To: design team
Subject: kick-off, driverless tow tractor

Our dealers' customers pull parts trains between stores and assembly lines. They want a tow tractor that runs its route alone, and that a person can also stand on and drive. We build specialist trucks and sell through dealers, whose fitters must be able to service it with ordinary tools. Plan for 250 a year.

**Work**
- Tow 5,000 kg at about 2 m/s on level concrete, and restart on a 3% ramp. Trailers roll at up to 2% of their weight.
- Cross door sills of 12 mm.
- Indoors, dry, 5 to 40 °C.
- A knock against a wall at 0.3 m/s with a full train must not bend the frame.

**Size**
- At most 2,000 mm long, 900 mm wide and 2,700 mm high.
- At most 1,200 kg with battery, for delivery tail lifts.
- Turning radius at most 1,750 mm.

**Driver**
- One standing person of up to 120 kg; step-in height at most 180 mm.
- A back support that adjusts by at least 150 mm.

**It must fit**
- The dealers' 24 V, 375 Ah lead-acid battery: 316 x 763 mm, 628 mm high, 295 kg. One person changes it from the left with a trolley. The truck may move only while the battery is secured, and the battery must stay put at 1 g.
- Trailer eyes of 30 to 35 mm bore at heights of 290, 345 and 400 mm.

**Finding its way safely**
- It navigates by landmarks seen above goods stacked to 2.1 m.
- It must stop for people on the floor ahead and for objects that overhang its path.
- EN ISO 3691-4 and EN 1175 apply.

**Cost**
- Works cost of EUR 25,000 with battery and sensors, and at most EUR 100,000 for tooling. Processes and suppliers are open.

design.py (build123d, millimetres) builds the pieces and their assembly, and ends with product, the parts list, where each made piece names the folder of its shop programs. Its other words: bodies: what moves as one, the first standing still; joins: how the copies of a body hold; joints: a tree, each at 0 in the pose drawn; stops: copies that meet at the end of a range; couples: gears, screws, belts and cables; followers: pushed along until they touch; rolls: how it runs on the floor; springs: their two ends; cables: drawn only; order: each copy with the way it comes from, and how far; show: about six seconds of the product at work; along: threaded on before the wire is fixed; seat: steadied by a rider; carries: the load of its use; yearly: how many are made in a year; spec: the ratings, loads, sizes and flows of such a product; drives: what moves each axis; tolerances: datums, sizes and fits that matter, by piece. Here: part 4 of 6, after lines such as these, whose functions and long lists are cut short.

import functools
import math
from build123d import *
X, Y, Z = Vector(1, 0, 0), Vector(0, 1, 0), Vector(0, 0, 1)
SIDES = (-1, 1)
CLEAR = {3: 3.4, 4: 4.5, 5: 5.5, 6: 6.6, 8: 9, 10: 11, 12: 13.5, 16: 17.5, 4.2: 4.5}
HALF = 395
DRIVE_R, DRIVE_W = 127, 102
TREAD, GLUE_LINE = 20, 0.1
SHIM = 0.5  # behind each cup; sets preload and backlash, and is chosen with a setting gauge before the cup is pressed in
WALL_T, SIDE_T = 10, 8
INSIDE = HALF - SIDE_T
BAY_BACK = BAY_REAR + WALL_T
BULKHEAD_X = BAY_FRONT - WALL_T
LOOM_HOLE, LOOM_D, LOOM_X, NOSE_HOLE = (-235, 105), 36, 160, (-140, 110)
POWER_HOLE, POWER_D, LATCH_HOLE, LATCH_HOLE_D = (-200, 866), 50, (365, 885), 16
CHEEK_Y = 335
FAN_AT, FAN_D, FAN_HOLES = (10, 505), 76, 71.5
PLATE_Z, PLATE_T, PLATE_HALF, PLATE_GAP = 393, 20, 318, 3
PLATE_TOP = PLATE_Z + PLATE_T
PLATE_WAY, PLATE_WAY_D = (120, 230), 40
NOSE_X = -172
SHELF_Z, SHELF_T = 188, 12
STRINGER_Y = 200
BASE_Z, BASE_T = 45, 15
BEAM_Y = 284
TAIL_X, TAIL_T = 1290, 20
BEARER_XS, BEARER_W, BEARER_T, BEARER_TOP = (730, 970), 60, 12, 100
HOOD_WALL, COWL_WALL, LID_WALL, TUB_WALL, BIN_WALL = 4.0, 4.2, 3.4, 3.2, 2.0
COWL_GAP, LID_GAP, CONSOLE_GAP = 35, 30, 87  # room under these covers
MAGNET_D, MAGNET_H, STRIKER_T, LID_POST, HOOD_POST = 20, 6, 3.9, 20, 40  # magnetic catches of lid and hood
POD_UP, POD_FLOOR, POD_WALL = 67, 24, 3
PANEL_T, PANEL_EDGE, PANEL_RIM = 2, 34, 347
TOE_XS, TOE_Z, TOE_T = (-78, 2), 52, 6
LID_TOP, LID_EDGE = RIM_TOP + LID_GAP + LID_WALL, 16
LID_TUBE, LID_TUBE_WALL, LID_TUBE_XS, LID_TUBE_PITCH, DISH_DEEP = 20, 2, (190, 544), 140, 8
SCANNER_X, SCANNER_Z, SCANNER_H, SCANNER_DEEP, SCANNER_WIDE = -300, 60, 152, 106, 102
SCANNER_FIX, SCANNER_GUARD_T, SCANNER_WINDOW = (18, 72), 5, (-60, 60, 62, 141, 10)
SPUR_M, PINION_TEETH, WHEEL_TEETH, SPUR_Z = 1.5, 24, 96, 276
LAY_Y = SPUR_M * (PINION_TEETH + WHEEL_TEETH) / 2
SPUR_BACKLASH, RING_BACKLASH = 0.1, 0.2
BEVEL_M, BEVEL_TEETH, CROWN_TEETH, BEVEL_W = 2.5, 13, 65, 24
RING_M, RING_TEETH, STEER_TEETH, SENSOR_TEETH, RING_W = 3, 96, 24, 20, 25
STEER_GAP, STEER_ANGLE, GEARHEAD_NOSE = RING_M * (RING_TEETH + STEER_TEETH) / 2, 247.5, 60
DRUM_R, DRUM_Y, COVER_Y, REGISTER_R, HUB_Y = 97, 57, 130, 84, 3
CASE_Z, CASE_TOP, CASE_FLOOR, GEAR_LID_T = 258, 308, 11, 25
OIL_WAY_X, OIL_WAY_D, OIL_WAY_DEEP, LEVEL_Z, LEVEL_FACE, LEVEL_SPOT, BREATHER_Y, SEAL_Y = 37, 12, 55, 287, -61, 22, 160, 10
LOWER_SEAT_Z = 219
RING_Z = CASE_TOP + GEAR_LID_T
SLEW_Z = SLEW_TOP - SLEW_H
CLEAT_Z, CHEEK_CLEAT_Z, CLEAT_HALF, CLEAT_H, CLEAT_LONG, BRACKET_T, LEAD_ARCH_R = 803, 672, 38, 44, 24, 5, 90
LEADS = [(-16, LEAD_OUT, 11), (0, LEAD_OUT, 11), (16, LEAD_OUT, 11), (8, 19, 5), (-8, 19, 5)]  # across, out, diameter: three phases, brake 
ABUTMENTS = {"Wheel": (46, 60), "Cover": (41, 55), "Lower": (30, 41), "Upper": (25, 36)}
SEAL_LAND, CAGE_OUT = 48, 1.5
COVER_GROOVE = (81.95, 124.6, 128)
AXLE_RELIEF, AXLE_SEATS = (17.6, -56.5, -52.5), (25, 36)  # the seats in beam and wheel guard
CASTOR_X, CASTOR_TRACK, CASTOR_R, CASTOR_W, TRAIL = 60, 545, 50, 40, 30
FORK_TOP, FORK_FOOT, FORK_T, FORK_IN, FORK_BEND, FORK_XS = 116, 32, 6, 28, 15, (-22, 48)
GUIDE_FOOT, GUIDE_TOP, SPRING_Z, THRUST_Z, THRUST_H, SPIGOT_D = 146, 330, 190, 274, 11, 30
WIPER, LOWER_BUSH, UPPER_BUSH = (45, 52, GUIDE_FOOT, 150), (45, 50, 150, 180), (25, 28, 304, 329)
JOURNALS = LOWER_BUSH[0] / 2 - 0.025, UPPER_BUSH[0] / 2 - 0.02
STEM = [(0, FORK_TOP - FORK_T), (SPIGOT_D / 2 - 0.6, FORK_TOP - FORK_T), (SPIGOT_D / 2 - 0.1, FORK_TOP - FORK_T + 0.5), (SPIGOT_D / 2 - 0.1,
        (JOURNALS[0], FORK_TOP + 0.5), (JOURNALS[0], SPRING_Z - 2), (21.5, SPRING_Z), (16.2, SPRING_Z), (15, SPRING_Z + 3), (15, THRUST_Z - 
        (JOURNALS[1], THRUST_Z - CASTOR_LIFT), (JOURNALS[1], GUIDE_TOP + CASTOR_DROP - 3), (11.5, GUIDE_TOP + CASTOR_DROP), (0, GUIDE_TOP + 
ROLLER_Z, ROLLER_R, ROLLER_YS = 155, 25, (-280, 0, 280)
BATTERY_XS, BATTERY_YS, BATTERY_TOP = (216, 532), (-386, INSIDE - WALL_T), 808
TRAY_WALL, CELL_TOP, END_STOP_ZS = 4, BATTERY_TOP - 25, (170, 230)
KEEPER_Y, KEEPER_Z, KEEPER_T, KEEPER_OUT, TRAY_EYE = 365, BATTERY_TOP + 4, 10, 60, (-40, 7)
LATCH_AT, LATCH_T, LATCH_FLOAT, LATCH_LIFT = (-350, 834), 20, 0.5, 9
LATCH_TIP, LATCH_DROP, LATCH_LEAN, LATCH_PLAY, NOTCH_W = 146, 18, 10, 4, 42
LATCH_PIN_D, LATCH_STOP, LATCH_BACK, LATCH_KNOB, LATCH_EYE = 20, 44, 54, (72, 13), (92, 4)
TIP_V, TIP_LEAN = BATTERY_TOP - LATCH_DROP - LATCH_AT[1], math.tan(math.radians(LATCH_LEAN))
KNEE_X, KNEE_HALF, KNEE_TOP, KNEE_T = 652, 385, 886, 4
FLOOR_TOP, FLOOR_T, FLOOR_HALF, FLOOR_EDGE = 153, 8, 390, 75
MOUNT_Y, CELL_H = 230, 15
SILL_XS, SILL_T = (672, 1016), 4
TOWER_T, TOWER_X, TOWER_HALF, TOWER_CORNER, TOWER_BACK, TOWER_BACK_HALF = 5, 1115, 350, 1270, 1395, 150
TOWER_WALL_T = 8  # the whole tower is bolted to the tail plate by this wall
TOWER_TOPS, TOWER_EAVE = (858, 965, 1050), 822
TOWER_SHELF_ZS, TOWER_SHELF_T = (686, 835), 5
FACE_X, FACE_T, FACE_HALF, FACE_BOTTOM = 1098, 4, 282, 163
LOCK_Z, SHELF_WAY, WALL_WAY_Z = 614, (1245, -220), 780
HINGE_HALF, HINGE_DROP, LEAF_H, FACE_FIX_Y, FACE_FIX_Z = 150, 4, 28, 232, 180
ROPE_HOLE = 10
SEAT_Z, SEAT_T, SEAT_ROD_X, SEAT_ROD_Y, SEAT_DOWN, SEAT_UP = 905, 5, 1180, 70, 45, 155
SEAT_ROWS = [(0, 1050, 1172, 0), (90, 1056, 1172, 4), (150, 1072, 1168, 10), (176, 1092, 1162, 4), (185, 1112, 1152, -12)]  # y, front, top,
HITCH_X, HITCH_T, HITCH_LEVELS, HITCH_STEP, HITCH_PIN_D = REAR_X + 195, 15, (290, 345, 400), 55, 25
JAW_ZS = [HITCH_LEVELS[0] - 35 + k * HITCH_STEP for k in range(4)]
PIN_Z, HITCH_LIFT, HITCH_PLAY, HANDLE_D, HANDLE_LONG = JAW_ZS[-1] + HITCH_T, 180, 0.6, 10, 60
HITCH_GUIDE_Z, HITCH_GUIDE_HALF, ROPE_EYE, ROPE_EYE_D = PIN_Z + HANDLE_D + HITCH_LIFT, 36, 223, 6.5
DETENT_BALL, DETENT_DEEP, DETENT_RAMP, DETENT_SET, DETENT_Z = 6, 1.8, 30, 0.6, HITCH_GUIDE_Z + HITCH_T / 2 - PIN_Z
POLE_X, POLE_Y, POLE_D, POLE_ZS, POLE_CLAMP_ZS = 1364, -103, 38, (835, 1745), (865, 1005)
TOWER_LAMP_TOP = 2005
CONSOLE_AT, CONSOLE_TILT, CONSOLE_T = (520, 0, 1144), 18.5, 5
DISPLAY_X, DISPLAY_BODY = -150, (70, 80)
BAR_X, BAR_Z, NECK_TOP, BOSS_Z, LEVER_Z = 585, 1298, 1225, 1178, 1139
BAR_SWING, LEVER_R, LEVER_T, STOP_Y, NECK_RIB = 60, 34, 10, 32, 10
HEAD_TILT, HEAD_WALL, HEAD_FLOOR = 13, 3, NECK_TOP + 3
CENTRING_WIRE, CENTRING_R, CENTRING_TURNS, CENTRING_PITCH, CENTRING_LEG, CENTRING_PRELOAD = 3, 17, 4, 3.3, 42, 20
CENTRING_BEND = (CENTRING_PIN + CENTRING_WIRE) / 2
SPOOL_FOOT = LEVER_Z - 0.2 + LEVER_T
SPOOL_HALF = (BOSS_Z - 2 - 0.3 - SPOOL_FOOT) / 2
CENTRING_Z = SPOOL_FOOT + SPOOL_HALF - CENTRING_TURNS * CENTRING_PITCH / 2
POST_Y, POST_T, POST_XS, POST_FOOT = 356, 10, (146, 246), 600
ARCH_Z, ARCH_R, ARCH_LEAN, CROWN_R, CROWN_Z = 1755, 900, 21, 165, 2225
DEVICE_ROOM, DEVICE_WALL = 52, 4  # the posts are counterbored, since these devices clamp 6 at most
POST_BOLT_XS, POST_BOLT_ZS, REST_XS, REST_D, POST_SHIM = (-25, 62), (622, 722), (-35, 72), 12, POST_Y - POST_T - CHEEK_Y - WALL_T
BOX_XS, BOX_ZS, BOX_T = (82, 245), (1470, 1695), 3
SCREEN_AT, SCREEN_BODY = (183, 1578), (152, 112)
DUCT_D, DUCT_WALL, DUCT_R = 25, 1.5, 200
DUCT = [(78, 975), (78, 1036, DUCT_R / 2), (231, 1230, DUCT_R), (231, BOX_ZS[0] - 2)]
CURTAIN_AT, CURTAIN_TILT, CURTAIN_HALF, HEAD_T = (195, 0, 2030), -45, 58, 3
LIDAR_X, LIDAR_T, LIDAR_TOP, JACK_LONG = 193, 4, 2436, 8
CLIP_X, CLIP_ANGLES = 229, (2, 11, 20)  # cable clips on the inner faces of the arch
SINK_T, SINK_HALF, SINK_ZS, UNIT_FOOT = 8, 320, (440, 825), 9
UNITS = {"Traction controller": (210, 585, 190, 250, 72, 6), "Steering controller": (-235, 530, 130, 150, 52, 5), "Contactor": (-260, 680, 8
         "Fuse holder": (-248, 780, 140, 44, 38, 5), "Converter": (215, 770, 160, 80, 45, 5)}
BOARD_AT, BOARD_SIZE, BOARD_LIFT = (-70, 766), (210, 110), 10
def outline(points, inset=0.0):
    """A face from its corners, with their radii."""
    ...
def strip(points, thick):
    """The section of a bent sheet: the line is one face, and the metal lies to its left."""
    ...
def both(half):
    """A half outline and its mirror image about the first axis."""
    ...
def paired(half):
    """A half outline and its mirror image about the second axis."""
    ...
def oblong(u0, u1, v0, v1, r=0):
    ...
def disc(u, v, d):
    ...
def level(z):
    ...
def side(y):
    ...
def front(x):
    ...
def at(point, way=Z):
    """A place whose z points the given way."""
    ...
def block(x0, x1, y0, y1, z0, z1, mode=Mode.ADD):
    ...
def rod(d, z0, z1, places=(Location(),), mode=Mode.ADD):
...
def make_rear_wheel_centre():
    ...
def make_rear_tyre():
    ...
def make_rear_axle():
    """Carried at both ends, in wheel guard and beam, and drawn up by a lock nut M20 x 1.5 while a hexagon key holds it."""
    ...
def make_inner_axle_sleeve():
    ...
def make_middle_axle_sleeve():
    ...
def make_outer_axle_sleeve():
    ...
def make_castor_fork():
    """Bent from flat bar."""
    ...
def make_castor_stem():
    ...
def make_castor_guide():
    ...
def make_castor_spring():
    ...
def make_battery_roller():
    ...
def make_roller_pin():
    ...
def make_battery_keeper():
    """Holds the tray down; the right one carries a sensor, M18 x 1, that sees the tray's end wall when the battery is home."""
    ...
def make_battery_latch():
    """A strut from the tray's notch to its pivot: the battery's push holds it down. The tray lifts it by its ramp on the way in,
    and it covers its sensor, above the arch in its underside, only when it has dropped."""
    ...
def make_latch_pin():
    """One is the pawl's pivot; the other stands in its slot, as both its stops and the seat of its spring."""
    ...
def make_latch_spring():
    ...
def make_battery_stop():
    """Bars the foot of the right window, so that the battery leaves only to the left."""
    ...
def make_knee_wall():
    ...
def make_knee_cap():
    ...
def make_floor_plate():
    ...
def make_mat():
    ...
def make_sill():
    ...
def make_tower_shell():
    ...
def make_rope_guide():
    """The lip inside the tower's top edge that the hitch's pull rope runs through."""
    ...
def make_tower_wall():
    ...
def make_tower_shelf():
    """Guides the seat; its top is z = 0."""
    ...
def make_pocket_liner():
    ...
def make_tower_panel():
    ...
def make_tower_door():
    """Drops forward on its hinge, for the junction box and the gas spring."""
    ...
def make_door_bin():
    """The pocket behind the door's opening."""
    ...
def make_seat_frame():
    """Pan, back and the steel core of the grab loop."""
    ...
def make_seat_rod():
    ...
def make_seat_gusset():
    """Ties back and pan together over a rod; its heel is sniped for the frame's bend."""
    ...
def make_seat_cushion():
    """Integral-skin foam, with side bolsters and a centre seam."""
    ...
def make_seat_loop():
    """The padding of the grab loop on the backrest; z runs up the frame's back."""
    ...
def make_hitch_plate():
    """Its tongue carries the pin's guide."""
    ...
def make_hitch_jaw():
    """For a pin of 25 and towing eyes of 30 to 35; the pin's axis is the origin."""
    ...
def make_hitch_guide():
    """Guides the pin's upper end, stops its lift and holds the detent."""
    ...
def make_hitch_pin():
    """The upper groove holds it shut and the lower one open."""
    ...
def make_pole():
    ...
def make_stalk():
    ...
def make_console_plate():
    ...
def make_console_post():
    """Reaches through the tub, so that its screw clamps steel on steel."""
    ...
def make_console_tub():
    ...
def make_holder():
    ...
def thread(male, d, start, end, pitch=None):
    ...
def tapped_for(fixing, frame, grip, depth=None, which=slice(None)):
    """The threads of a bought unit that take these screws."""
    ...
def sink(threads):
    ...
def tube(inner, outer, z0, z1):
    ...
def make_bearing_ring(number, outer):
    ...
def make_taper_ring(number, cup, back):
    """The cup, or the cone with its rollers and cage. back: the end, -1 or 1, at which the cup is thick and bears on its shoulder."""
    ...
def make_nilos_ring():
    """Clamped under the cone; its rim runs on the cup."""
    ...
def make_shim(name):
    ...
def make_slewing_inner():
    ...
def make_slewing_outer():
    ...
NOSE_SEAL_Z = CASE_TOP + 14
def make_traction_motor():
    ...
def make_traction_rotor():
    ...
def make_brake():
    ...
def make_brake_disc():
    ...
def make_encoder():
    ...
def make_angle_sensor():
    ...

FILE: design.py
def make_angle_pinion():
    with BuildPart() as part:
        extrude(level(RING_Z + 3) * gear(RING_M, SENSOR_TEETH, RING_BACKLASH), RING_W - 6, dir=Z)
        rod(10, RING_Z + 3, SLEW_Z + 19.8)
        rod(20, RING_Z + 3, SLEW_Z - 0.2)
    return part.part


OUTPUT_THREADS = tapped_for(STEER_SCREW, STEER_OUT, 3.5)


def make_gearmotor():
    """Its nose carries the output bearings down to the pinion."""
    top, nose = PLATE_TOP, GEARHEAD_NOSE / 2 - 0.02
    with BuildPart() as part:
        turned([(15.05, SLEW_Z), (nose - 1, SLEW_Z), (nose, SLEW_Z + 2), (nose, top), (52.5, top), (52.5, top + 12), (36, top + 12), (36, top + 95), (37, top + 96), (37, top + 265), (30, top + 270),
                (30, top + 302), (0, top + 302), (0, top + 40), (15.05, top + 40)])
        GEARMOTOR_SCREWS.clear(STEERING)
    return part.part


def make_gearmotor_output():
    with BuildPart() as part:
        turned([(0, RING_Z - 0.5), (12, RING_Z - 0.5), (12.495, RING_Z), (12.495, RING_Z + 26), (15, RING_Z + 26), (15, PLATE_TOP + 39.8), (0, PLATE_TOP + 39.8)])
        key_seat(STEER_KEY)
        sink(OUTPUT_THREADS)
    return part.part


def make_bevel_pinion():
    teeth, outer, inner = bevel_teeth(BEVEL_TEETH, CROWN_TEETH, 0.35, 90)
    seat, top, shoulder = LOWER_SEAT_Z - DRIVE_R, CASE_TOP - DRIVE_R, ABUTMENTS["Lower"][0] / 2
    with BuildPart() as part:
        turned([(0, inner[1]), inner, outer, (outer[0], seat - 6), (shoulder, seat - 4), (shoulder, seat), (12.505, seat), (12.505, seat + 15), (12.49, seat + 16), (12.49, top - 0.5),
            (10.005, top - 0.5), (10.005, top + 15), (0, top + 15)])
        add(teeth)
        key_seat(LAY_KEY, -DRIVE_R)
    return part.part


def make_crown_wheel():
    teeth, outer, inner = bevel_teeth(CROWN_TEETH, BEVEL_TEETH, -0.35, 270 + 180 / CROWN_TEETH)
    with BuildPart() as part:
        turned([(20, -26), (30, -26), (30, 20), (inner[0] - 3, 20), inner, outer, (outer[0], 30), (30, 30), (30, 35), (23.5, 35), (23.5, 36), (20, 36)])
        add(teeth)
        keyway(WHEEL_KEY, -26, 36)
    return part.part


def make_key(key):
    d, width, high, depth, z0, z1 = key
    with BuildPart() as part:
        extrude(front(d / 2 - depth) * key_outline(width, z0, z1), high, dir=X)
    return part.part


def make_o_ring(inner, cord):
    with BuildPart() as part:
        Torus((inner + cord) / 2, cord / 2)
    return part.part


def make_plug(d, high):
    with BuildPart() as part:
        extrude(hexagon(d + 4), high, dir=Z)
        rod(d, 0, -10)
    return part.part


def make_set_screw(d):
    with BuildPart() as part:
        turned([(0, -JACK_LONG), (d / 2 - 0.6, -JACK_LONG), (d / 2, 0.6 - JACK_LONG), (d / 2, 0), (0, 0)])
        extrude(hexagon(d / 2), 3, dir=-Z, mode=Mode.SUBTRACT)
    return part.part


def make_dowel(d, long):
    return spun([(0, 0), (0.4 * d, 0), (d / 2, 0.1 * d), (d / 2, long - 0.1 * d), (0.4 * d, long), (0, long)])


def make_cable_bush(d, long, flange, way):
    """Pushed into a hole of this diameter, whose mouth is z = 0."""
    return spun([(way / 2, -long), (d / 2 - 0.8, -long), (d / 2 + 0.1, 1.5 - long), (d / 2 + 0.1, 0), (flange / 2, 0), (flange / 2, 2), (way / 2, 2, 1.5)])


def make_box_grommet():
    """Fills a corner notch in the crossbox's roof; its origin lies on the post."""
    with BuildPart() as part:
        extrude(level(-9) * (oblong(-15, 15, -28, 0, 4) - oblong(-12, 12, -18, -10, 3.5)), 11, dir=Z)
    return part.part


def make_cable_clip():
    with BuildPart() as part:
        extrude(side(-6) * (oblong(-14, 14, 0, 13, 1) - oblong(-12, 12, 1.5, 11.5, 2)), 12, dir=Y)
    return part.part


def make_cleat():
    with BuildPart() as part:
        extrude(side(CLEAT_LONG / 2) * oblong(-CLEAT_HALF, CLEAT_HALF, 0, CLEAT_H, 3), CLEAT_LONG, dir=-Y)
        extrude([side(0) * disc(*lead) for lead in LEADS], CLEAT_LONG, both=True, mode=Mode.SUBTRACT)
        CLEAT_SCREWS.clear(CLEATS[0])
    return part.part


def make_pot_magnet():
    return spun([(0, -8), (2.5, -8), (2.5, 0), (MAGNET_D / 2, 0), (MAGNET_D / 2, MAGNET_H), (0, MAGNET_H)])


def make_striker():
    """Its rim locates it on the magnet."""
    r = MAGNET_D / 2
    return spun([(0, 0), (r + 0.5, 0), (r + 1.2, -1.5), (r + 2, -1.5), (r + 2, STRIKER_T), (0, STRIKER_T)])


PLUNGER_ZS = (HITCH_GUIDE_HALF - 23, HITCH_GUIDE_HALF)


def make_plunger():
    with BuildPart() as part:
        rod(10, *PLUNGER_ZS)
        bore(DETENT_BALL + 0.1, PLUNGER_ZS[0], PLUNGER_ZS[0] + 10)
        extrude(level(PLUNGER_ZS[1]) * hexagon(5), 4, dir=-Z, mode=Mode.SUBTRACT)
    return part.part


def make_plunger_ball():
    """It bears on the ramp of the pin's groove."""
    r, ramp = DETENT_BALL / 2, math.radians(DETENT_RAMP)
    with BuildPart() as part:
        with Locations((0, 0, HITCH_PIN_D / 2 - DETENT_DEEP + r / math.cos(ramp) + DETENT_SET * math.tan(ramp))):
            Sphere(r)
    return part.part


@functools.cache
def make_nut(name):
    d, across, high, insert = NUTS[name]
    with BuildPart() as part:
        extrude(hexagon(across), high, dir=Z)
        if insert:
            turned([(0, high), (0.47 * across, high), (0.4 * across, high + insert), (0, high + insert)])
        bore(d, 0, high + insert)
    return part.part


def make_clinch_nut():
    return spun([(2.5, -0.9), (3.2, -0.9), (3.2, 0), (4.35, 0), (4.35, 2), (2.5, 2)])


def make_washer(d):
    inner, outer, thick = WASHERS[d]
    return tube(inner, outer, 0, thick)


def spacer_threads(d, long, stud):
    return [thread(True, d, (0, 0, 0), (0, 0, -stud)), thread(False, d, (0, 0, long), (0, 0, long - 2 * d))]


def make_spacer(d, long, stud):
    with BuildPart() as part:
        extrude(hexagon({3: 5.5, 5: 8, 8: 13}[d]), long, dir=Z)
        rod(d, 0, -stud)
        bore(d, long, long - 2 * d)
    return part.part


PANEL_ROOM = HALF - PANEL_T - WASHERS[8][2]
SPACERS = {"Panel spacer long": (8, PANEL_ROOM - CHEEK_Y - WALL_T, 12), "Panel spacer short": (8, PANEL_ROOM - POST_Y, 12), "Knee spacer": (8, KNEE_X - KNEE_T - BAY_BACK, 10),
           "Cowl spacer": (5, COWL_GAP, 8), "Lid spacer": (5, LID_POST, 8), "Hood spacer": (5, HOOD_POST, 8), "Board spacer": (3, BOARD_LIFT, 6)}


def make_circlip():
    with BuildPart() as part:
        ring(45, 55, 34, 36)
        block(0, 30, -7, 7, 30, 40, Mode.SUBTRACT)
    return part.part


def make_hub_circlip():
    with BuildPart() as part:
        ring(23.9, 30, 0, 1.2)
        block(-20, 0, -1.5, 1.5, 0, 1.2, Mode.SUBTRACT)
    return part.part


def make_bush():
    return spun([(10.06, -12), (11.1, -12), (11.53, -11.2), (11.53, 0), (15, 0), (15, 2), (10.5, 2), (10.06, 1.5)])


def make_castor_wheel():
    return spun([(10.05, -CASTOR_W / 2), (CASTOR_R, -CASTOR_W / 2, 6), (CASTOR_R, CASTOR_W / 2, 6), (10.05, CASTOR_W / 2)])


def make_castor_sleeve():
    hub = CASTOR_W / 2 + 0.2
    return spun([(6.1, -FORK_IN), (13, -FORK_IN), (13, -hub), (10, -hub), (10, hub), (13, hub), (13, FORK_IN), (6.1, FORK_IN)])


CELLS = [Pos(sum(BATTERY_XS) / 2 + s * 77, sum(BATTERY_YS) / 2 + 125 * (j - 2.5), CELL_TOP) for s in SIDES for j in range(6)]
POLES = [c * Pos(35, 12) for c in (CELLS[-1], CELLS[5])]


def make_battery():
    """Twelve cells in a plain steel tray, whose rim stands above their plugs and links and is notched for the latch."""
    plan, y, z = (*BATTERY_XS, *BATTERY_YS), LATCH_AT[0] + LATCH_TIP + LATCH_PLAY, BATTERY_TOP - LATCH_DROP
    notch = [(y - NOTCH_W, BATTERY_TOP), (y - NOTCH_W, z - 2), (y - 2 * TIP_LEAN, z - 2), (y + LATCH_DROP * TIP_LEAN, BATTERY_TOP)]
    with BuildPart() as part:
        extrude(level(ROLLER_Z + ROLLER_R) * oblong(*plan, 5), BATTERY_TOP - ROLLER_Z - ROLLER_R, dir=Z)
        extrude(level(CELL_TOP - 6) * oblong(*(v - s * TRAY_WALL for v, s in zip(plan, SIDES * 2)), 1), 40, dir=Z, mode=Mode.SUBTRACT)
        extrude(front(BATTERY_XS[0]) * outline(notch), TRAY_WALL, dir=X, mode=Mode.SUBTRACT)
        extrude([c * oblong(-75, 75, -60, 60, 6) for c in CELLS], 6, dir=-Z)
        extrude([c * disc(-35, 0, 34) for c in CELLS], 22, dir=Z)
        extrude([c * oblong(24, 46, 17, 108, 10) for c in CELLS[:5] + CELLS[6:-1]] + [CELLS[0] * oblong(24, 200, -50, -28, 10)], 16, dir=Z)
    return part.part


def make_latch_knob():
    with BuildPart() as part:
        with Locations((0, 0, 10)):
            Sphere(12.5)
        split(bisect_by=Plane.XY)
        rod(8, 0, -12)
    return part.part


SENSOR_LONG = 45


def make_proximity_sensor(d):
    """Its face is z = 0."""
    return spun([(0, 0), (d / 2 - 0.8, 0), (d / 2, 0.8), (d / 2, SENSOR_LONG - 10), (5, SENSOR_LONG - 10), (5, SENSOR_LONG), (0, SENSOR_LONG)])


def make_lined_bush(inner, outer, z0, z1):
    """Wrapped steel with a lining of PTFE, at its sizes once it is pressed in."""
    return spun([(r, z0 + z) for r, z in sleeve(inner + 0.04, outer + 0.04, z1 - z0)])


def make_battery_socket():
    with BuildPart() as part:
        extrude(oblong(-55, 35, -PLUG_HALF, PLUG_HALF, 4), PLUG_T, dir=Z)
        PLUG_SCREWS.clear(PLUG)
    return part.part


def make_battery_plug():
    with BuildPart() as part:
        extrude(oblong(35, 125, -PLUG_HALF, PLUG_HALF, 4), PLUG_T, dir=Z)
        extrude(side(-8) * strip([(120, PLUG_T), (120, PLUG_T + 36, 12), (40, PLUG_T + 36, 12), (40, PLUG_T)], 8), 16, dir=Y)
    return part.part


UNIT_STUDS = {"Traction controller": 5, "Steering controller": 5, "Contactor": 2, "Fuse holder": 4, "Converter": 4}


def stud(name, k):
    _, _, wide, high, deep, _ = UNITS[name]
    return (wide - 52) * (k / (UNIT_STUDS[name] - 1) - 0.5), 16 - high / 2, deep


def make_unit(name):
    _, _, wide, high, deep, d = UNITS[name]
    with BuildPart() as part:
        extrude(oblong(-wide / 2, wide / 2, -high / 2, high / 2, 4), UNIT_FOOT, dir=Z)
        extrude(oblong(17 - wide / 2, wide / 2 - 17, 3 - high / 2, high / 2 - 3, 6), deep - 12, dir=Z)
        rod(10, 0, deep, [Pos(*stud(name, k)[:2]) for k in range(UNIT_STUDS[name])])
        bore(CLEAR[d], 0, -UNIT_FOOT, [UNIT_PLACES[name].inverse() * p for p in unit_screws(name)])
    return part.part


def make_fan():
    with BuildPart() as part:
        extrude(oblong(-40, 40, -40, 40, 4), 25, dir=Z)
        ring(32, FAN_D, 0, 25, Mode.SUBTRACT)
        extrude([level(20) * (Rot(0, 0, 45 + 90 * k) * oblong(10, 42, -2, 2)) for k in range(4)], 5, dir=Z)
        FAN_SCREWS.clear(FAN)
    return part.part


SCANNER_THREADS = tapped_for(SCANNER_SCREWS, BUMPER_SCANNER, SCANNER_GUARD_T) + tapped_for(CURTAIN_SCREWS, CURTAIN, HEAD_T)


def make_scanner_body():
    half, deep = SCANNER_WIDE / 2, SCANNER_DEEP / 2
    with BuildPart() as part:
        extrude(outline(both([(-deep, half, 30), (deep, half, 3)])), 100, dir=Z)
        rod(14, -HEAD_T, -HEAD_T - 8, CURTAIN_SCREWS.seen(CURTAIN))
        sink(SCANNER_THREADS)
    return part.part


def make_scanner_head():
    return spun([(0, 100), (36, 100), (47, 140), (47, SCANNER_H, 4), (0, SCANNER_H)])


LIDAR_THREADS = tapped_for(LIDAR_SCREWS, Location(), LIDAR_T)


def make_lidar():
    back, foot = POST_XS[1] - LIDAR_T, CROWN_Z + LIDAR_T
    with BuildPart() as part:
        extrude(level(foot) * oblong(LIDAR_X - 49, back, -53, 53, 8), 2372 - foot, dir=Z)
        chamfer(part.faces().sort_by(Axis.Z)[0].edges(), 4)
        rod(30, 0, 12, [at((222, -53, 2262), -Y)])
        rod(28, 0, 6, [at((176, -53, 2250), -Y)])
        sink(LIDAR_THREADS)
    return part.part


def make_lidar_head():
    with BuildPart() as part:
        with Locations((LIDAR_X, 0, 2372)):
            Cone(36, 47, 34, align=(Align.CENTER, Align.CENTER, Align.MIN))
        extrude(level(2406) * oblong(LIDAR_X - 47, LIDAR_X + 47, -53, 53, 10), 22, dir=Z)
    return part.part


SPOT = at((30, 0, 2291), Vector(-math.cos(math.radians(20)), 0, -math.sin(math.radians(20))))


def make_blue_spot():
    """With its knuckle, pivot bolt and slotted upright."""
    foot, knuckle = CROWN_Z + LIDAR_T, at((88, 0, 2260), Y)
    with BuildPart() as part:
        revolve(SPOT * Plane.XZ.location * outline([(0, -2), (42, -2), (42, 0), (47, 0), (47, -42, 10), (32, -68, 8), (0, -68)]), Axis(SPOT.position, SPOT.z_axis.direction))
        extrude(side(-14) * outline([(62, 2275), (100, foot, 6), (136, foot), (136, foot + 6), (110, foot + 6), (84, 2290)]), 28, dir=Y)
        rod(26, -18, 18, [knuckle])
        extrude(Plane(knuckle) * hexagon(13), 24, both=True)
        extrude(front(136) * (oblong(-14, 14, foot, 2365, 3) - oblong(-4.5, 4.5, 2300, 2352, 4.5)), 4, dir=-X)
        SPOT_SCREW.clear()
    return part.part


def make_spot_lens():
    with BuildPart() as part:
        rod(84, -2, 0)
        rod(30, 0, 3, [Pos(0, s * 19) for s in SIDES])
    return part.part


def panel_threads(thick):
    return [thread(True, 22, (0, 0, -thick), (0, 0, -thick - 12), 1.0)]


def panel_device(head, thick):
    """A device for the hole of 22.3 to IEC 60947-5, with its contact block behind."""
    return spun([(0, -thick - 40), (10, -thick - 40), (10, -thick - 12), (11, -thick - 12), (11, 0), *head])


def make_stop_button():
    return panel_device([(11, 2), (15, 2), (15, 20), (20, 22), (20, 36, 6), (0, 38)], DEVICE_WALL)


def make_lamp():
    return panel_device([(26, 0), (26, 8), (23, 8), (23, 30, 18), (0, 32)], DEVICE_WALL)


def make_console_stop():
    return panel_device([(15, 0), (15, 8), (27, 10), (27, 20, 6), (0, 22)], CONSOLE_T)


def make_key_switch():
    """With its key."""
    barrel = panel_device([(15, 0), (15, 6, 2), (0, 6)], CONSOLE_T)
    with BuildPart() as part:
        add(barrel)
        extrude(side(1.5) * outline(paired([(4, 5), (4, 12), (12, 16, 3), (12, 34, 8)])), 3, dir=-Y)
    return part.part


def make_door_lock():
    """The half collar at its back stops the quarter turn."""
    with BuildPart() as part:
        turned([(5.05, -17), (11, -17), (11, 0), (14, 0), (14, 3, 2), (5.05, 3)])
        block(-12, 12, -12, 0, -17, -14, Mode.SUBTRACT)
    return part.part


def make_door_knob():
    with BuildPart() as part:
        turned([(0, -17.2), (5, -17.2), (5, 3.2), (10, 3.2), (10, 6, 1.5), (0, 6)])
        extrude(level(5) * oblong(-3, 3, -12, 12, 2.5), 10, dir=Z)
        extrude(level(-17.2) * outline([(0, 0), (0, -7.5), (7.5, -7.5, 3), (7.5, 0)]), 3, dir=Z)
        extrude(level(-17.2) * oblong(-3, 3, -3, 3), 3, dir=-Z)
    return part.part


def make_door_cam():
    """Cranked, to bear on the back of the tower panel."""
    grip = -2 * FACE_T
    with BuildPart() as part:
        extrude(front(-8) * strip([(9, -17.2), (-16, -17.2, 1), (-18, grip, 4), (-32, grip)], 3), 16, dir=X)
        block(-3, 3, -3, 3, -21, -17, Mode.SUBTRACT)
    return part.part


def make_hinge_leaf():
    """The fixed leaf, with the end knuckles and the pin; the hinge's axis is y."""
    back = 2 * FACE_T + GLUE_LINE
    with BuildPart() as part:
        extrude(side(HINGE_HALF) * outline([(3.7, 0), (back, 0), (back, -LEAF_H), (back + 1.5, -LEAF_H), (back + 1.5, 1.5, 1.5), (3.7, 1.5)]), 2 * HINGE_HALF, dir=-Y)
        for s in SIDES:
            rod(7, HINGE_HALF - 30, HINGE_HALF, [at((0, 0, 0), Y * s)])
            block(0, 4, s * (HINGE_HALF - 30), s * HINGE_HALF, 0, 1.5)
        rod(3, -HINGE_HALF, HINGE_HALF, [at((0, 0, 0), Y)])
    return part.part


def make_door_leaf():
    """Its lug meets the fixed leaf at 90 degrees."""
    back, half = FACE_T + GLUE_LINE, HINGE_HALF - 30.2
    with BuildPart() as part:
        extrude(side(half) * outline([(0, 1.8), (back + 1.5, 1.8, 1.5), (back + 1.5, LEAF_H), (back, LEAF_H), (back, 3.3), (0, 3.3)]), 2 * half, dir=-Y)
        rod(7, -half, half, [at((0, 0, 0), Y)])
        block(-1.5, 0, -half, half, -6.5, 0)
        bore(3.1, -half, half, [at((0, 0, 0), Y)])
    return part.part


def flush_screen(wide, high, cut_wide, cut_high, deep):
    with BuildPart() as part:
        extrude(oblong(-wide / 2, wide / 2, -high / 2, high / 2, 5), 4, dir=Z)
        extrude(oblong(-cut_wide / 2, cut_wide / 2, -cut_high / 2, cut_high / 2, 3), deep, dir=-Z)
    return part.part


def make_screen():
    return flush_screen(SCREEN_BODY[0] + 12, SCREEN_BODY[1] + 14, *SCREEN_BODY, 36)


def make_clamp_frame(wide, high, panel):
    with BuildPart() as part:
        extrude(level(-panel) * (oblong(-wide / 2 - 6, wide / 2 + 6, -high / 2 - 6, high / 2 + 6, 5) - oblong(-wide / 2, wide / 2, -high / 2, high / 2, 3)), 12, dir=-Z)
    return part.part


def make_display():
    return flush_screen(DISPLAY_BODY[0] + 14, DISPLAY_BODY[1] + 14, *DISPLAY_BODY, 24)


COMPUTER_THREADS = tapped_for(COMPUTER_SCREWS, COMPUTER, BOX_T)


def make_computer():
    with BuildPart() as part:
        extrude(oblong(-130, 130, -74, 74, 8), 135, dir=Z)
        extrude([front(-140) * oblong(v - 5, v + 5, 20, 140) for v in (-28, 20, 56)], 280, dir=X, mode=Mode.SUBTRACT)
        sink(COMPUTER_THREADS)
    return part.part


BOX_UNIT_THREADS = tapped_for(BOX_UNIT_SCREWS, SAFETY, BOX_T, which=slice(2))


def make_box_unit():
    with BuildPart() as part:
        extrude(oblong(-52, 52, -48, 48, 3), 62, dir=Z)
        extrude([oblong(-44, 44, s * 30, s * 44) for s in SIDES], 72, dir=Z)
        sink(BOX_UNIT_THREADS)
    return part.part


def make_junction_box():
    with BuildPart() as part:
        extrude(oblong(-48, 48, -12, 12, 4), 6, dir=Z)
        extrude(oblong(-30, 30, -40, 40, 5), 55, dir=Z)
        JUNCTION_SCREWS.clear(JUNCTION)
    return part.part


def make_splitter():
    with BuildPart() as part:
        extrude(oblong(-7, 7, -47, 47, 4), 5, dir=Z)
        extrude(oblong(-15, 15, -32, 32, 4), SPLITTER_H, dir=Z)
        SPLITTER_SCREWS.clear(SPLITTER)
    return part.part


def make_aerial():
    return spun([(0, -10), (6, -10), (6, 0), (12, 0), (12, 44), (15, 48), (15, 214, 6), (0, 214)])


def make_inching_pod():
    with BuildPart() as part:
        extrude(oblong(-43, 43, -22, 22, 22), 10, dir=Z)
        rod(22, 10, 14, [Pos(s * 20, 0) for s in SIDES])
        INCH_SCREWS.clear(INCHING[0])
    return part.part


MOUNT_H = FLOOR_TOP - FLOOR_T - BEARER_TOP - CELL_H


def make_mount():
    return spun([(0, -10), (4, -10), (4, 0), (25, 0), (25, MOUNT_H), (4, MOUNT_H), (4, MOUNT_H - 16), (0, MOUNT_H - 16)])


def make_presence_sensor():
    """A flat load cell under each floor mount: their sum is the load, wherever the driver stands."""
    return spun([(0, -10), (4, -10), (4, 0), (25, 0), (25, CELL_H - 2), (20, CELL_H - 2), (20, CELL_H), (4, CELL_H), (4, CELL_H - 12), (0, CELL_H - 12)])


def make_load_amplifier():
    with BuildPart() as part:
        extrude(oblong(-56, 56, -12, 12, 4), 6, dir=Z)
        extrude(oblong(-40, 40, -30, 30, 5), 35, dir=Z)
        AMPLIFIER_SCREWS.clear(AMPLIFIER)
    return part.part


def make_strap():
    """Trails on the floor."""
    with BuildPart() as part:
        extrude(side(-12.5) * strip([(-12, 0), (16, 0, 12), (60, BASE_Z - 3.2, 9), (100, BASE_Z - 3.2)], 3), 25, dir=Y)
        STRAP_SCREW.clear(STRAP)
    return part.part


GAS = Pos(SEAT_ROD_X, 0, 0)
GAS_TOP = TOWER_SHELF_ZS[1] - 5
PISTON_Z = GAS_TOP - 12 - SEAT_UP
RELEASE_THREADS = tapped_for(RELEASE_SCREWS, GAS, SEAT_T, 5)


def make_gas_cylinder():
    floor, shelf = PISTON_Z - SEAT_DOWN, TOWER_SHELF_ZS[1]
    with BuildPart() as part:
        turned([(0, floor - 25), (14, floor - 25), (14, shelf + 5), (5.05, shelf + 5), (5.05, GAS_TOP), (11.05, GAS_TOP), (11.05, floor), (0, floor)])
        extrude(level(shelf) * (oblong(-16, 16, -37, 37, 12) - disc(0, 0, 20)), 5, dir=Z)
        GAS_SCREWS.clear(GAS)
    return part.part


def make_gas_rod():
    """It screws into its release head, whose lever ends under the seat's nose."""
    head, nose = SEAT_Z - 16, SEAT_ROWS[0][1] - SEAT_ROD_X + 12
    with BuildPart() as part:
        turned([(0, PISTON_Z), (11, PISTON_Z), (11, PISTON_Z + 12), (5, PISTON_Z + 12), (5, head), (9, head), (9, SEAT_Z), (0, SEAT_Z)])
        extrude(level(SEAT_Z) * oblong(-10, 10, -23, 23, 7), 5, dir=-Z)
        extrude(level(head + 1) * outline(both([(nose, 20, 6), (nose + 24, 20, 6), (nose + 36, 5), (0, 5)])), 4, dir=Z)
        sink(RELEASE_THREADS)
    return part.part


POLE_THREADS = tapped_for(POLE_SCREWS, POLE_CLAMPS[0], TOWER_T, which=slice(2))


def make_pole_clamp():
    with BuildPart() as part:
        extrude(level(-15) * oblong(-27, TOWER_BACK - TOWER_T - POLE_X, -33, 33, 3), 30, dir=Z)
        bore(POLE_D, -15, 15)
        sink(POLE_THREADS)
    return part.part

def make_radio():
    with BuildPart() as part:
        extrude(front(-23) * oblong(-30, 30, 1580, 1778, 10), 26, dir=-X)
        for z in (1622, 1695):
            extrude(level(z - 9) * outline(both([(-24, 25), (25, 25, 24)])), 18, dir=Z)
        bore(POLE_D, 1500, 1720)
    return part.part


LAMP_MODULES, MODULE_H = {"Blue": "#2038e0", "Green": "#1c9a60", "Amber": "#f09018", "Red": "#d82020"}, 40
MODULE_Z = TOWER_LAMP_TOP - MODULE_H * len(LAMP_MODULES)


def make_lamp_foot():
    top = POLE_ZS[1]
    return spun([(19, top - 28), (22, top - 28), (22, top + 4), (10, top + 10), (10, 1786), (21, 1792), (21, MODULE_Z), (0, MODULE_Z), (0, top), (19, top)])


def make_lamp_module():
    return spun([(0, 0), (21, 0, 2), (21, MODULE_H, 2), (0, MODULE_H)])


def make_bar_sensor():
    with BuildPart() as part:
        extrude(level(LEVER_Z - 14) * oblong(-9, 9, -STOP_Y - 7, STOP_Y + 7, 6), 4, dir=Z)
        rod(36, LEVER_Z - 28, LEVER_Z - 8)
        BAR_SENSOR_SCREWS.clear(BAR)
    return part.part


def make_rocker():
    return spun([(0, -15), (11, -15), (11, 0), (22, 0), (22, 15, 11), (0, 17)])


# ======================================================================== Assembly

def left_and_right(width):
    """For a flat piece drawn on the left, whose two copies are this wide over their middles."""
    return [Location(), Pos(0, width, 0)]


CHEEKS = left_and_right(2 * CHEEK_Y + WALL_T)
BEAMS = left_and_right(2 * BEAM_Y + WALL_T)
FENDERS = left_and_right(INSIDE + BEAM_Y + WALL_T)
GUARDS = left_and_right(HALF + INSIDE)
TOE_STRIPS = left_and_right(2 * (HALF - PANEL_T) - TOE_T)
SILLS = left_and_right(2 * 385 + SILL_T)
CASTOR_SHELVES = [Pos(0, 0, 2 * SHELF_Z + SHELF_T) * Rot(180, 0, 0), Location()]
DUCTS = [Pos(0, s * (POST_Y - POST_T - DUCT_D / 2), 0) for s in SIDES]
REAR_BEARINGS = [r * Pos(0, 0, z) for r in REARS for z in (-35, 19)]
SCANNERS = [BUMPER_SCANNER, CURTAIN]
RING_NUTS = [p * at((0, 0, -t), -Z) for p, t in (*((p, DEVICE_WALL) for p in STOPS + LAMPS), (CONSOLE_STOP, CONSOLE_T), (HORN, POD_WALL), *((r, HEAD_WALL) for r in ROCKERS),
                                                 (KEY_SWITCH, CONSOLE_T), (DOOR_LOCK, FACE_T))]
AXLE_WASHERS = [r * at((0, 0, AXLE_RELIEF[2] - 1), -Z) for r in REARS]
LID_TUBES = [Pos(0, (k - 1.5) * LID_TUBE_PITCH, LID_TOP - DISH_DEEP - LID_WALL - GLUE_LINE - LID_TUBE / 2) for k in range(4)]
POLE = Pos(POLE_X, POLE_Y, 0)
LEVER = BAR * Pos(0, 0, SPOOL_FOOT - LEVER_T)
SPOOL = [BAR * Pos(0, 0, SPOOL_FOOT), BAR * at((0, 0, SPOOL_FOOT + 2 * SPOOL_HALF), -Z)]
SPRING_ENDS = [(BAR_X - CENTRING_LEG, -s * CENTRING_BEND, CENTRING_Z + (s > 0) * CENTRING_TURNS * CENTRING_PITCH) for s in SIDES]
LOW_POSTS, HIGH_POSTS = washered(8, LOW_SPACERS), washered(8, HIGH_SPACERS)
MAGNETS = [p * Pos(0, 0, long) for places, long in ((LID_SPACERS, LID_POST), (HOOD_SPACERS, HOOD_POST)) for p in places]
CLIPS = [Pos(0, s * (POST_Y - ARCH_R), ARCH_Z) * Rot(s * a, 0, 0) * at((CLIP_X, s * (ARCH_R - POST_T - GLUE_LINE), 0), -Y * s) for s in SIDES for a in CLIP_ANGLES]
BOX_GROMMETS = [Pos(BOX_XS[1] - 15, s * (POST_Y - POST_T), BOX_ZS[1]) * Rot(0, 0, 90 - 90 * s) for s in SIDES]
HITCH, HITCH_GUIDE = Pos(HITCH_X, 0, PIN_Z), Pos(HITCH_X, 0, HITCH_GUIDE_Z)
PLUNGER = HITCH_GUIDE * DETENT
# name: hole, length, flange and way through; places; the piece that each is pushed into
CABLE_BUSHES = {
    "Loom bush": ((LOOM_D, WALL_T, 42, 32), [at((BULKHEAD_X, *LOOM_HOLE), -X), at((BAY_BACK, *LOOM_HOLE), X), Pos(LOOM_X, LOOM_HOLE[0], SHELF_Z + SHELF_T)],
                  "Front bulkhead-1, Rear bulkhead-1, Castor shelf-1"),
    "Power bush": ((POWER_D, WALL_T, 56, 46), [at((BULKHEAD_X, *POWER_HOLE), -X)], "Front bulkhead-1"),
    "Latch bush": ((LATCH_HOLE_D, WALL_T, 20, 12), [at((BULKHEAD_X, *LATCH_HOLE), -X)], "Front bulkhead-1"),
    "Plate bush": ((PLATE_WAY_D, PLATE_T, 46, 36), [Pos(PLATE_WAY[0], -PLATE_WAY[1], PLATE_TOP)], "Drive plate-1"),
    "Nose bush": ((30, WALL_T, 36, 26), [at((NOSE_X + WALL_T, *NOSE_HOLE), X), at((NOSE_X - WALL_T, *NOSE_HOLE), -X)], "Front plate-1, Bumper back-1"),
    "Tower bush": ((24, TOWER_WALL_T, 30, 20), [at((TAIL_X, POLE_Y, WALL_WAY_Z), X), Pos(*SHELF_WAY, TOWER_SHELF_ZS[0])], "Tower wall-1, Tower shelf-1"),
    "Rope bush": ((ROPE_HOLE, 6, 14, 6), [Pos(HITCH_X, 0, TOWER_TOPS[2])], "Rope guide-1"),
    "Pole bush": ((POLE_D - 4, 12, POLE_D, 8), [POLE * at((0, 0, POLE_ZS[0]), -Z)], "Pole-1"),
    "Duct bush": ((DUCT_D - 2 * DUCT_WALL, 8, DUCT_D - 1, 14), [d * at((x, 0, z), way) for d in DUCTS for (x, z), way in ((DUCT[0], -Z), (DUCT[-1], Z))],
                  "Cable duct-1, Cable duct-1, Cable duct-2, Cable duct-2"),
}


def each(places, piece):
    return [p * piece for p in places]


def washers(d, heads):
    return each([p * Pos(0, 0, -WASHERS[d][2]) for p in heads], make_washer(d))


def bushes(name):
    size, places, _ = CABLE_BUSHES[name]
    return each(places, make_cable_bush(*size))


if __name__ == "__main__":
    assembly = Compound(children=[
        make_rear_bulkhead(),  # Rear bulkhead-1
        make_front_bulkhead(),  # Front bulkhead-1
        make_bay_floor(),  # Bay floor-1
        make_bay_side_left(),  # Bay side left-1
        make_bay_side_right(),  # Bay side right-1
        make_bay_rim(),  # Bay rim-1
        make_battery_stop(),  # Battery stop-1
        *each(CHEEKS, make_cheek()),  # Cheek
        make_drive_frame(),  # Drive frame-1
        make_drive_plate(),  # Drive plate-1
        make_front_plate(),  # Front plate-1
        *each(CASTOR_SHELVES, make_castor_shelf()),  # Castor shelf
        *each(left_and_right(2 * STRINGER_Y + WALL_T), make_stringer()),  # Stringer
        *each(REST_PINS, make_dowel(REST_D, 20)),  # Rest pin
        FIX * make_cover_rail(),  # Cover rail-1
        make_base_plate(),  # Base plate-1
        *each(BEAMS, make_beam()),  # Beam
        *each([Pos(x, 0, BEARER_TOP) for x in BEARER_XS], make_bearer()),  # Bearer
        make_panel_rail(),  # Panel rail-1
        make_tail_plate(),  # Tail plate-1
        *each(FENDERS, make_fender()),  # Fender
        *each(GUARDS, make_wheel_guard()),  # Wheel guard
        make_skirt(),  # Skirt-1
        make_hood(),  # Hood-1
        make_cowl(),  # Cowl-1
        POD * make_horn_pod(),  # Horn pod-1
        HORN * spun([(0, -18), (11, -18), (11, 0), (17, 0), (17, 5, 2), (0, 5)]),  # Horn-1
        make_side_panel_left(),  # Side panel left-1
        make_side_panel_right(),  # Side panel right-1
        *each(TOE_STRIPS, make_toe_strip()),  # Toe strip
        make_battery_lid(),  # Battery lid-1
        *each(LID_TUBES, make_lid_tube()),  # Lid tube
        *each(MAGNETS, make_pot_magnet()),  # Pot magnet
        *each([p * Pos(0, 0, MAGNET_H) for p in MAGNETS], make_striker()),  # Striker
        make_bumper_band(),  # Bumper band-1
        make_bumper_top(),  # Bumper top-1
        make_bumper_back(),  # Bumper back-1
        make_scanner_guard(),  # Scanner guard-1
        *each(SCANNERS, make_scanner_body()),  # Scanner
        *each(SCANNERS, make_scanner_head()),  # Scanner head
        *each([p * Pos(0, 0, JACK_LONG) for p in SCANNER_JACKS], make_set_screw(5)),  # Scanner jack screw
        UNIT * make_gear_housing(),  # Gear housing-1
        UNIT * make_gear_lid(),  # Gear lid-1
        WHEEL * make_gear_cover(),  # Gear cover-1
        WHEEL * make_wheel_shaft(),  # Wheel shaft-1
        WHEEL * Pos(0, 0, 35) * make_crown_spacer(),  # Crown spacer-1
        WHEEL * Pos(0, 0, LAY_Y) * make_crown_wheel(),  # Crown wheel-1
        LAY * Pos(0, 0, DRIVE_R) * make_bevel_pinion(),  # Bevel pinion-1
        LAY * Pos(0, 0, LOWER_SEAT_Z + 15) * make_pinion_spacer(),  # Pinion spacer-1
        LAY * Pos(0, 0, SPUR_Z) * make_spur_wheel(),  # Spur wheel-1
        ROTOR * Pos(0, 0, SPUR_Z - 1) * make_motor_pinion(),  # Motor pinion-1
        ROTOR * Pos(0, 0, SPUR_Z - 3) * tube(6.6, 22, 0, 2),  # Motor pinion washer-1
        *each([WHEEL * Pos(0, 0, 144)] + [c * Pos(0, 0, STEM[-1][1]) for c in CASTORS], make_end_washer()),  # End washer
        WHEEL * Pos(0, 0, 16) * make_taper_ring("32008", False, -1),  # Wheel bearing cone-1
        WHEEL * Pos(0, 0, 16) * make_taper_ring("32008", True, -1),  # Wheel bearing cup-1
        WHEEL * Pos(0, 0, 126) * make_taper_ring("32007", False, 1),  # Cover bearing cone-1
        WHEEL * Pos(0, 0, 126) * make_taper_ring("32007", True, 1),  # Cover bearing cup-1
        LAY * Pos(0, 0, LOWER_SEAT_Z) * make_taper_ring("32005", False, -1),  # Lower bearing cone-1
        LAY * Pos(0, 0, LOWER_SEAT_Z) * make_taper_ring("32005", True, -1),  # Lower bearing cup-1
        LAY * Pos(0, 0, CASE_TOP) * make_taper_ring("32004", False, 1),  # Upper bearing cone-1
        LAY * Pos(0, 0, CASE_TOP) * make_taper_ring("32004", True, 1),  # Upper bearing cup-1
        LAY * Pos(0, 0, CASE_TOP) * make_nilos_ring(),  # Nilos ring-1
        WHEEL * Pos(0, 0, 16 - SHIM) * make_shim("Wheel"),  # Wheel bearing shim-1
        WHEEL * Pos(0, 0, 144) * make_shim("Cover"),  # Cover bearing shim-1
        LAY * Pos(0, 0, LOWER_SEAT_Z - SHIM) * make_shim("Lower"),  # Lower bearing shim-1
        LAY * Pos(0, 0, CASE_TOP + 15) * make_shim("Upper"),  # Upper bearing shim-1
        ROTOR * make_key(BRAKE_KEY),  # Brake key-1
        WHEEL * make_key(WHEEL_KEY),  # Crown key-1
        LAY * make_key(LAY_KEY),  # Spur key-1
        ROTOR * make_key(MOTOR_KEY),  # Motor key-1
        STEER_OUT * make_key(STEER_KEY),  # Steering key-1
        WHEEL * tube(SEAL_LAND, 62, HUB_Y, SEAL_Y),  # Shaft seal-1
        WHEEL * Pos(0, 0, sum(COVER_GROOVE[1:]) / 2) * make_o_ring(164, 2.5),  # Cover O-ring-1
        UNIT * Pos(0, 0, NOSE_SEAL_Z) * make_o_ring(65, 3),  # Motor O-ring-1
        UNIT * Pos(0, BREATHER_Y, RING_Z) * make_plug(10, 34),  # Breather-1
        UNIT * LEVEL_PLUG * make_plug(12, 6),  # Level plug-1
        WHEEL * Pos(0, 70, COVER_Y + 10) * make_plug(10, 6),  # Drain plug-1
        *each(CASE_DOWELS, make_dowel(8, 20)),  # Gear lid dowel
        UNIT * Pos(0, 0, RING_Z) * make_ring_gear(),  # Ring gear-1
        *each(RING_DOWELS, make_dowel(8, 20)),  # Ring gear dowel
        UNIT * make_slewing_inner(),  # Slewing inner ring-1
        UNIT * make_slewing_outer(),  # Slewing outer ring-1
        UNIT * make_traction_motor(),  # Traction motor-1
        ROTOR * make_traction_rotor(),  # Traction rotor-1
        UNIT * make_brake(),  # Brake-1
        ROTOR * make_brake_disc(),  # Brake disc-1
        ROTOR * Pos(0, 0, BRAKE_KEY[5]) * make_hub_circlip(),  # Hub circlip-1
        UNIT * make_encoder(),  # Encoder-1
        UNIT * make_lead_bracket(),  # Lead bracket-1
        ANGLE_SENSOR * make_angle_sensor(),  # Angle sensor-1
        ANGLE_PINION * make_angle_pinion(),  # Angle sensor pinion-1
        WHEEL * make_wheel_centre(),  # Wheel centre-1
        WHEEL * make_drive_tyre(),  # Drive tyre-1
        STEERING * make_gearmotor(),  # Steering gearmotor-1
        STEER_OUT * make_gearmotor_output(),  # Steering output-1
        STEER_OUT * Pos(0, 0, RING_Z - 1) * make_steering_pinion(),  # Steering pinion-1
        STEER_OUT * Pos(0, 0, RING_Z - 4) * tube(11, 34, 0, 3),  # Steering pinion washer-1
        *each(REARS, make_rear_wheel_centre()),  # Rear wheel centre
        *each(REARS, make_rear_tyre()),  # Rear tyre
        *each(REARS, make_rear_axle()),  # Rear axle
        *each([r * Pos(0, 0, -43.5) for r in REARS], make_inner_axle_sleeve()),  # Inner axle sleeve
        *each([r * Pos(0, 0, -20) for r in REARS], make_middle_axle_sleeve()),  # Middle axle sleeve
        *each([r * Pos(0, 0, 34) for r in REARS], make_outer_axle_sleeve()),  # Outer axle sleeve
        *each(REAR_BEARINGS, make_bearing_ring("6205", False)),  # Rear bearing inner
        *each(REAR_BEARINGS, make_bearing_ring("6205", True)),  # Rear bearing outer
        *each(AXLE_WASHERS, make_washer(20)),  # Axle washer
        *each(washered(20, AXLE_WASHERS), make_nut("ISO10511 M20x1.5")),  # Axle nut
        *each(REARS, make_circlip()),  # Circlip
        *each(CASTORS, make_castor_fork()),  # Castor fork
        *each(CASTORS, make_castor_stem()),  # Castor stem
        *each(CASTORS, tube(25, 42, THRUST_Z, THRUST_Z + THRUST_H)),  # Thrust bearing
        *each(CASTORS, make_lined_bush(*LOWER_BUSH)),  # Lower castor bush
        *each(CASTORS, make_lined_bush(*UPPER_BUSH)),  # Upper castor bush
        *each(CASTORS, tube(2 * JOURNALS[0], *WIPER[1:])),  # Castor wiper
        *each([c * Pos(0, 0, SPRING_Z) for c in CASTORS], make_castor_spring()),  # Castor spring
        *each(CASTORS, make_castor_guide()),  # Castor guide
        *each(CASTOR_HUBS, make_castor_wheel()),  # Castor wheel
        *each(CASTOR_HUBS, make_castor_sleeve()),  # Castor sleeve
        *each(CASTOR_NUTS, make_nut("ISO4032 M12")),  # Castor nut
        *each(ROLLERS, make_battery_roller()),  # Battery roller
        *each(ROLLERS, make_roller_pin()),  # Roller pin
        make_battery(),  # Battery-1
        *each(KEEPERS, make_battery_keeper()),  # Battery keeper
        LATCH * make_battery_latch(),  # Battery latch-1
        *each(LATCH_PINS, make_latch_pin()),  # Latch pin
        LATCH_SPRING_FOOT * make_latch_spring(),  # Latch spring-1
        LATCH * Pos(*LATCH_KNOB, LATCH_T) * make_latch_knob(),  # Latch knob-1
        LATCH_SENSOR * make_proximity_sensor(12),  # Latch sensor-1
        LATCH_SENSOR * Pos(0, 0, WALL_T - LATCH_FLOAT) * make_nut("ISO4035 M12x1"),  # Latch sensor nut-1
        TRAY_SENSOR * make_proximity_sensor(18),  # Tray sensor-1
        TRAY_SENSOR * Pos(0, 0, KEEPER_T) * make_nut("M18x1"),  # Tray sensor nut-1
        PLUG * make_battery_socket(),  # Battery socket-1
        PLUG * make_battery_plug(),  # Battery plug-1
        make_power_plate(),  # Power plate-1
        UNIT_PLACES["Traction controller"] * make_unit("Traction controller"),  # Traction controller-1
        UNIT_PLACES["Steering controller"] * make_unit("Steering controller"),  # Steering controller-1
        UNIT_PLACES["Contactor"] * make_unit("Contactor"),  # Contactor-1
        UNIT_PLACES["Fuse holder"] * make_unit("Fuse holder"),  # Fuse holder-1
        UNIT_PLACES["Converter"] * make_unit("Converter"),  # Converter-1
        BOARD * make_interface_board(),  # Interface board-1
        FAN * make_fan(),  # Fan-1
        *each(CLEATS, make_cleat()),  # Cleat
        make_knee_wall(),  # Knee wall-1
        make_knee_cap(),  # Knee cap-1
        make_floor_plate(),  # Floor plate-1
        make_mat(),  # Mat-1
        *each(SILLS, make_sill()),  # Sill
        *each([p * Pos(0, 0, CELL_H) for p in MOUNTS], make_mount()),  # Floor mount
        *each(MOUNTS, make_presence_sensor()),  # Presence sensor
        AMPLIFIER * make_load_amplifier(),  # Load amplifier-1
        STRAP * make_strap(),  # Antistatic strap-1
        make_tower_shell(),  # Tower shell-1
        make_rope_guide(),  # Rope guide-1
        make_tower_wall(),  # Tower wall-1
        *each(TOWER_SHELVES, make_tower_shelf()),  # Tower shelf
        make_pocket_liner(),  # Pocket liner-1
        make_tower_panel(),  # Tower panel-1
        make_tower_door(),  # Tower door-1
        make_door_bin(),  # Door bin-1
        DOOR_LOCK * make_door_lock(),  # Door lock-1
        DOOR_LOCK * make_door_knob(),  # Door knob-1
        DOOR_LOCK * make_door_cam(),  # Door cam-1
        DOOR_HINGE * make_hinge_leaf(),  # Hinge leaf-1
        DOOR_HINGE * make_door_leaf(),  # Door leaf-1
        *washers(5, COWL_SCREWS.places + FACE_SCREWS.places),  # Small washer
        *washers(8, HOOD_SCREWS.places + LOW_POSTS + HIGH_POSTS),  # Large washer
        *each(INCHING, make_inching_pod()),  # Inching pod
        JUNCTION * make_junction_box(),  # Junction box-1
        *each(SEAT_BUSHES + BAR_BUSHES, make_bush()),  # Bush
        make_seat_frame(),  # Seat frame-1
        *each(SEAT_RODS, make_seat_rod()),  # Seat rod
        *each([Pos(0, s * SEAT_ROD_Y, 0) for s in SIDES], make_seat_gusset()),  # Seat gusset
        make_seat_cushion(),  # Seat cushion-1
        SEAT_BACK * make_seat_loop(),  # Seat loop-1
        GAS * make_gas_cylinder(),  # Gas spring-1
        GAS * make_gas_rod(),  # Gas spring rod-1
        make_hitch_plate(),  # Hitch plate-1
        *each([Pos(HITCH_X, 0, z) for z in JAW_ZS], make_hitch_jaw()),  # Hitch jaw
        HITCH_GUIDE * make_hitch_guide(),  # Hitch guide-1
        PLUNGER * make_plunger(),  # Plunger-1
        PLUNGER * make_plunger_ball(),  # Plunger ball-1
        *washers(16, HITCH_SCREWS.places),  # Hitch washer
        HITCH * make_hitch_pin(),  # Hitch pin-1
        HITCH * HITCH_HANDLE * Pos(0, 0, -HANDLE_LONG / 2) * make_dowel(HANDLE_D, HANDLE_LONG),  # Hitch cross pin-1
        POLE * make_pole(),  # Pole-1
        *each(POLE_CLAMPS, make_pole_clamp()),  # Pole clamp
        POLE * make_radio(),  # Radio-1
        POLE * make_lamp_foot(),  # Light tower foot-1
        POLE * Pos(0, 0, MODULE_Z) * make_lamp_module(),  # Blue light-1
        POLE * Pos(0, 0, MODULE_Z + MODULE_H) * make_lamp_module(),  # Green light-1
        POLE * Pos(0, 0, MODULE_Z + 2 * MODULE_H) * make_lamp_module(),  # Amber light-1
        POLE * Pos(0, 0, MODULE_Z + 3 * MODULE_H) * make_lamp_module(),  # Red light-1
        make_stalk(),  # Stalk-1
        CONSOLE * make_console_plate(),  # Console plate-1
        *each(CONSOLE_POSTS, make_console_post()),  # Console post
        CONSOLE * make_console_tub(),  # Console tub-1
        CONSOLE * make_holder(),  # Holder-1
        DISPLAY * make_display(),  # Display-1
        DISPLAY * make_clamp_frame(*DISPLAY_BODY, CONSOLE_T),  # Display clamp-1
        SPLITTER * make_splitter(),  # Splitter-1
        CONSOLE_STOP * make_console_stop(),  # Console stop button-1
        KEY_SWITCH * make_key_switch(),  # Key switch-1
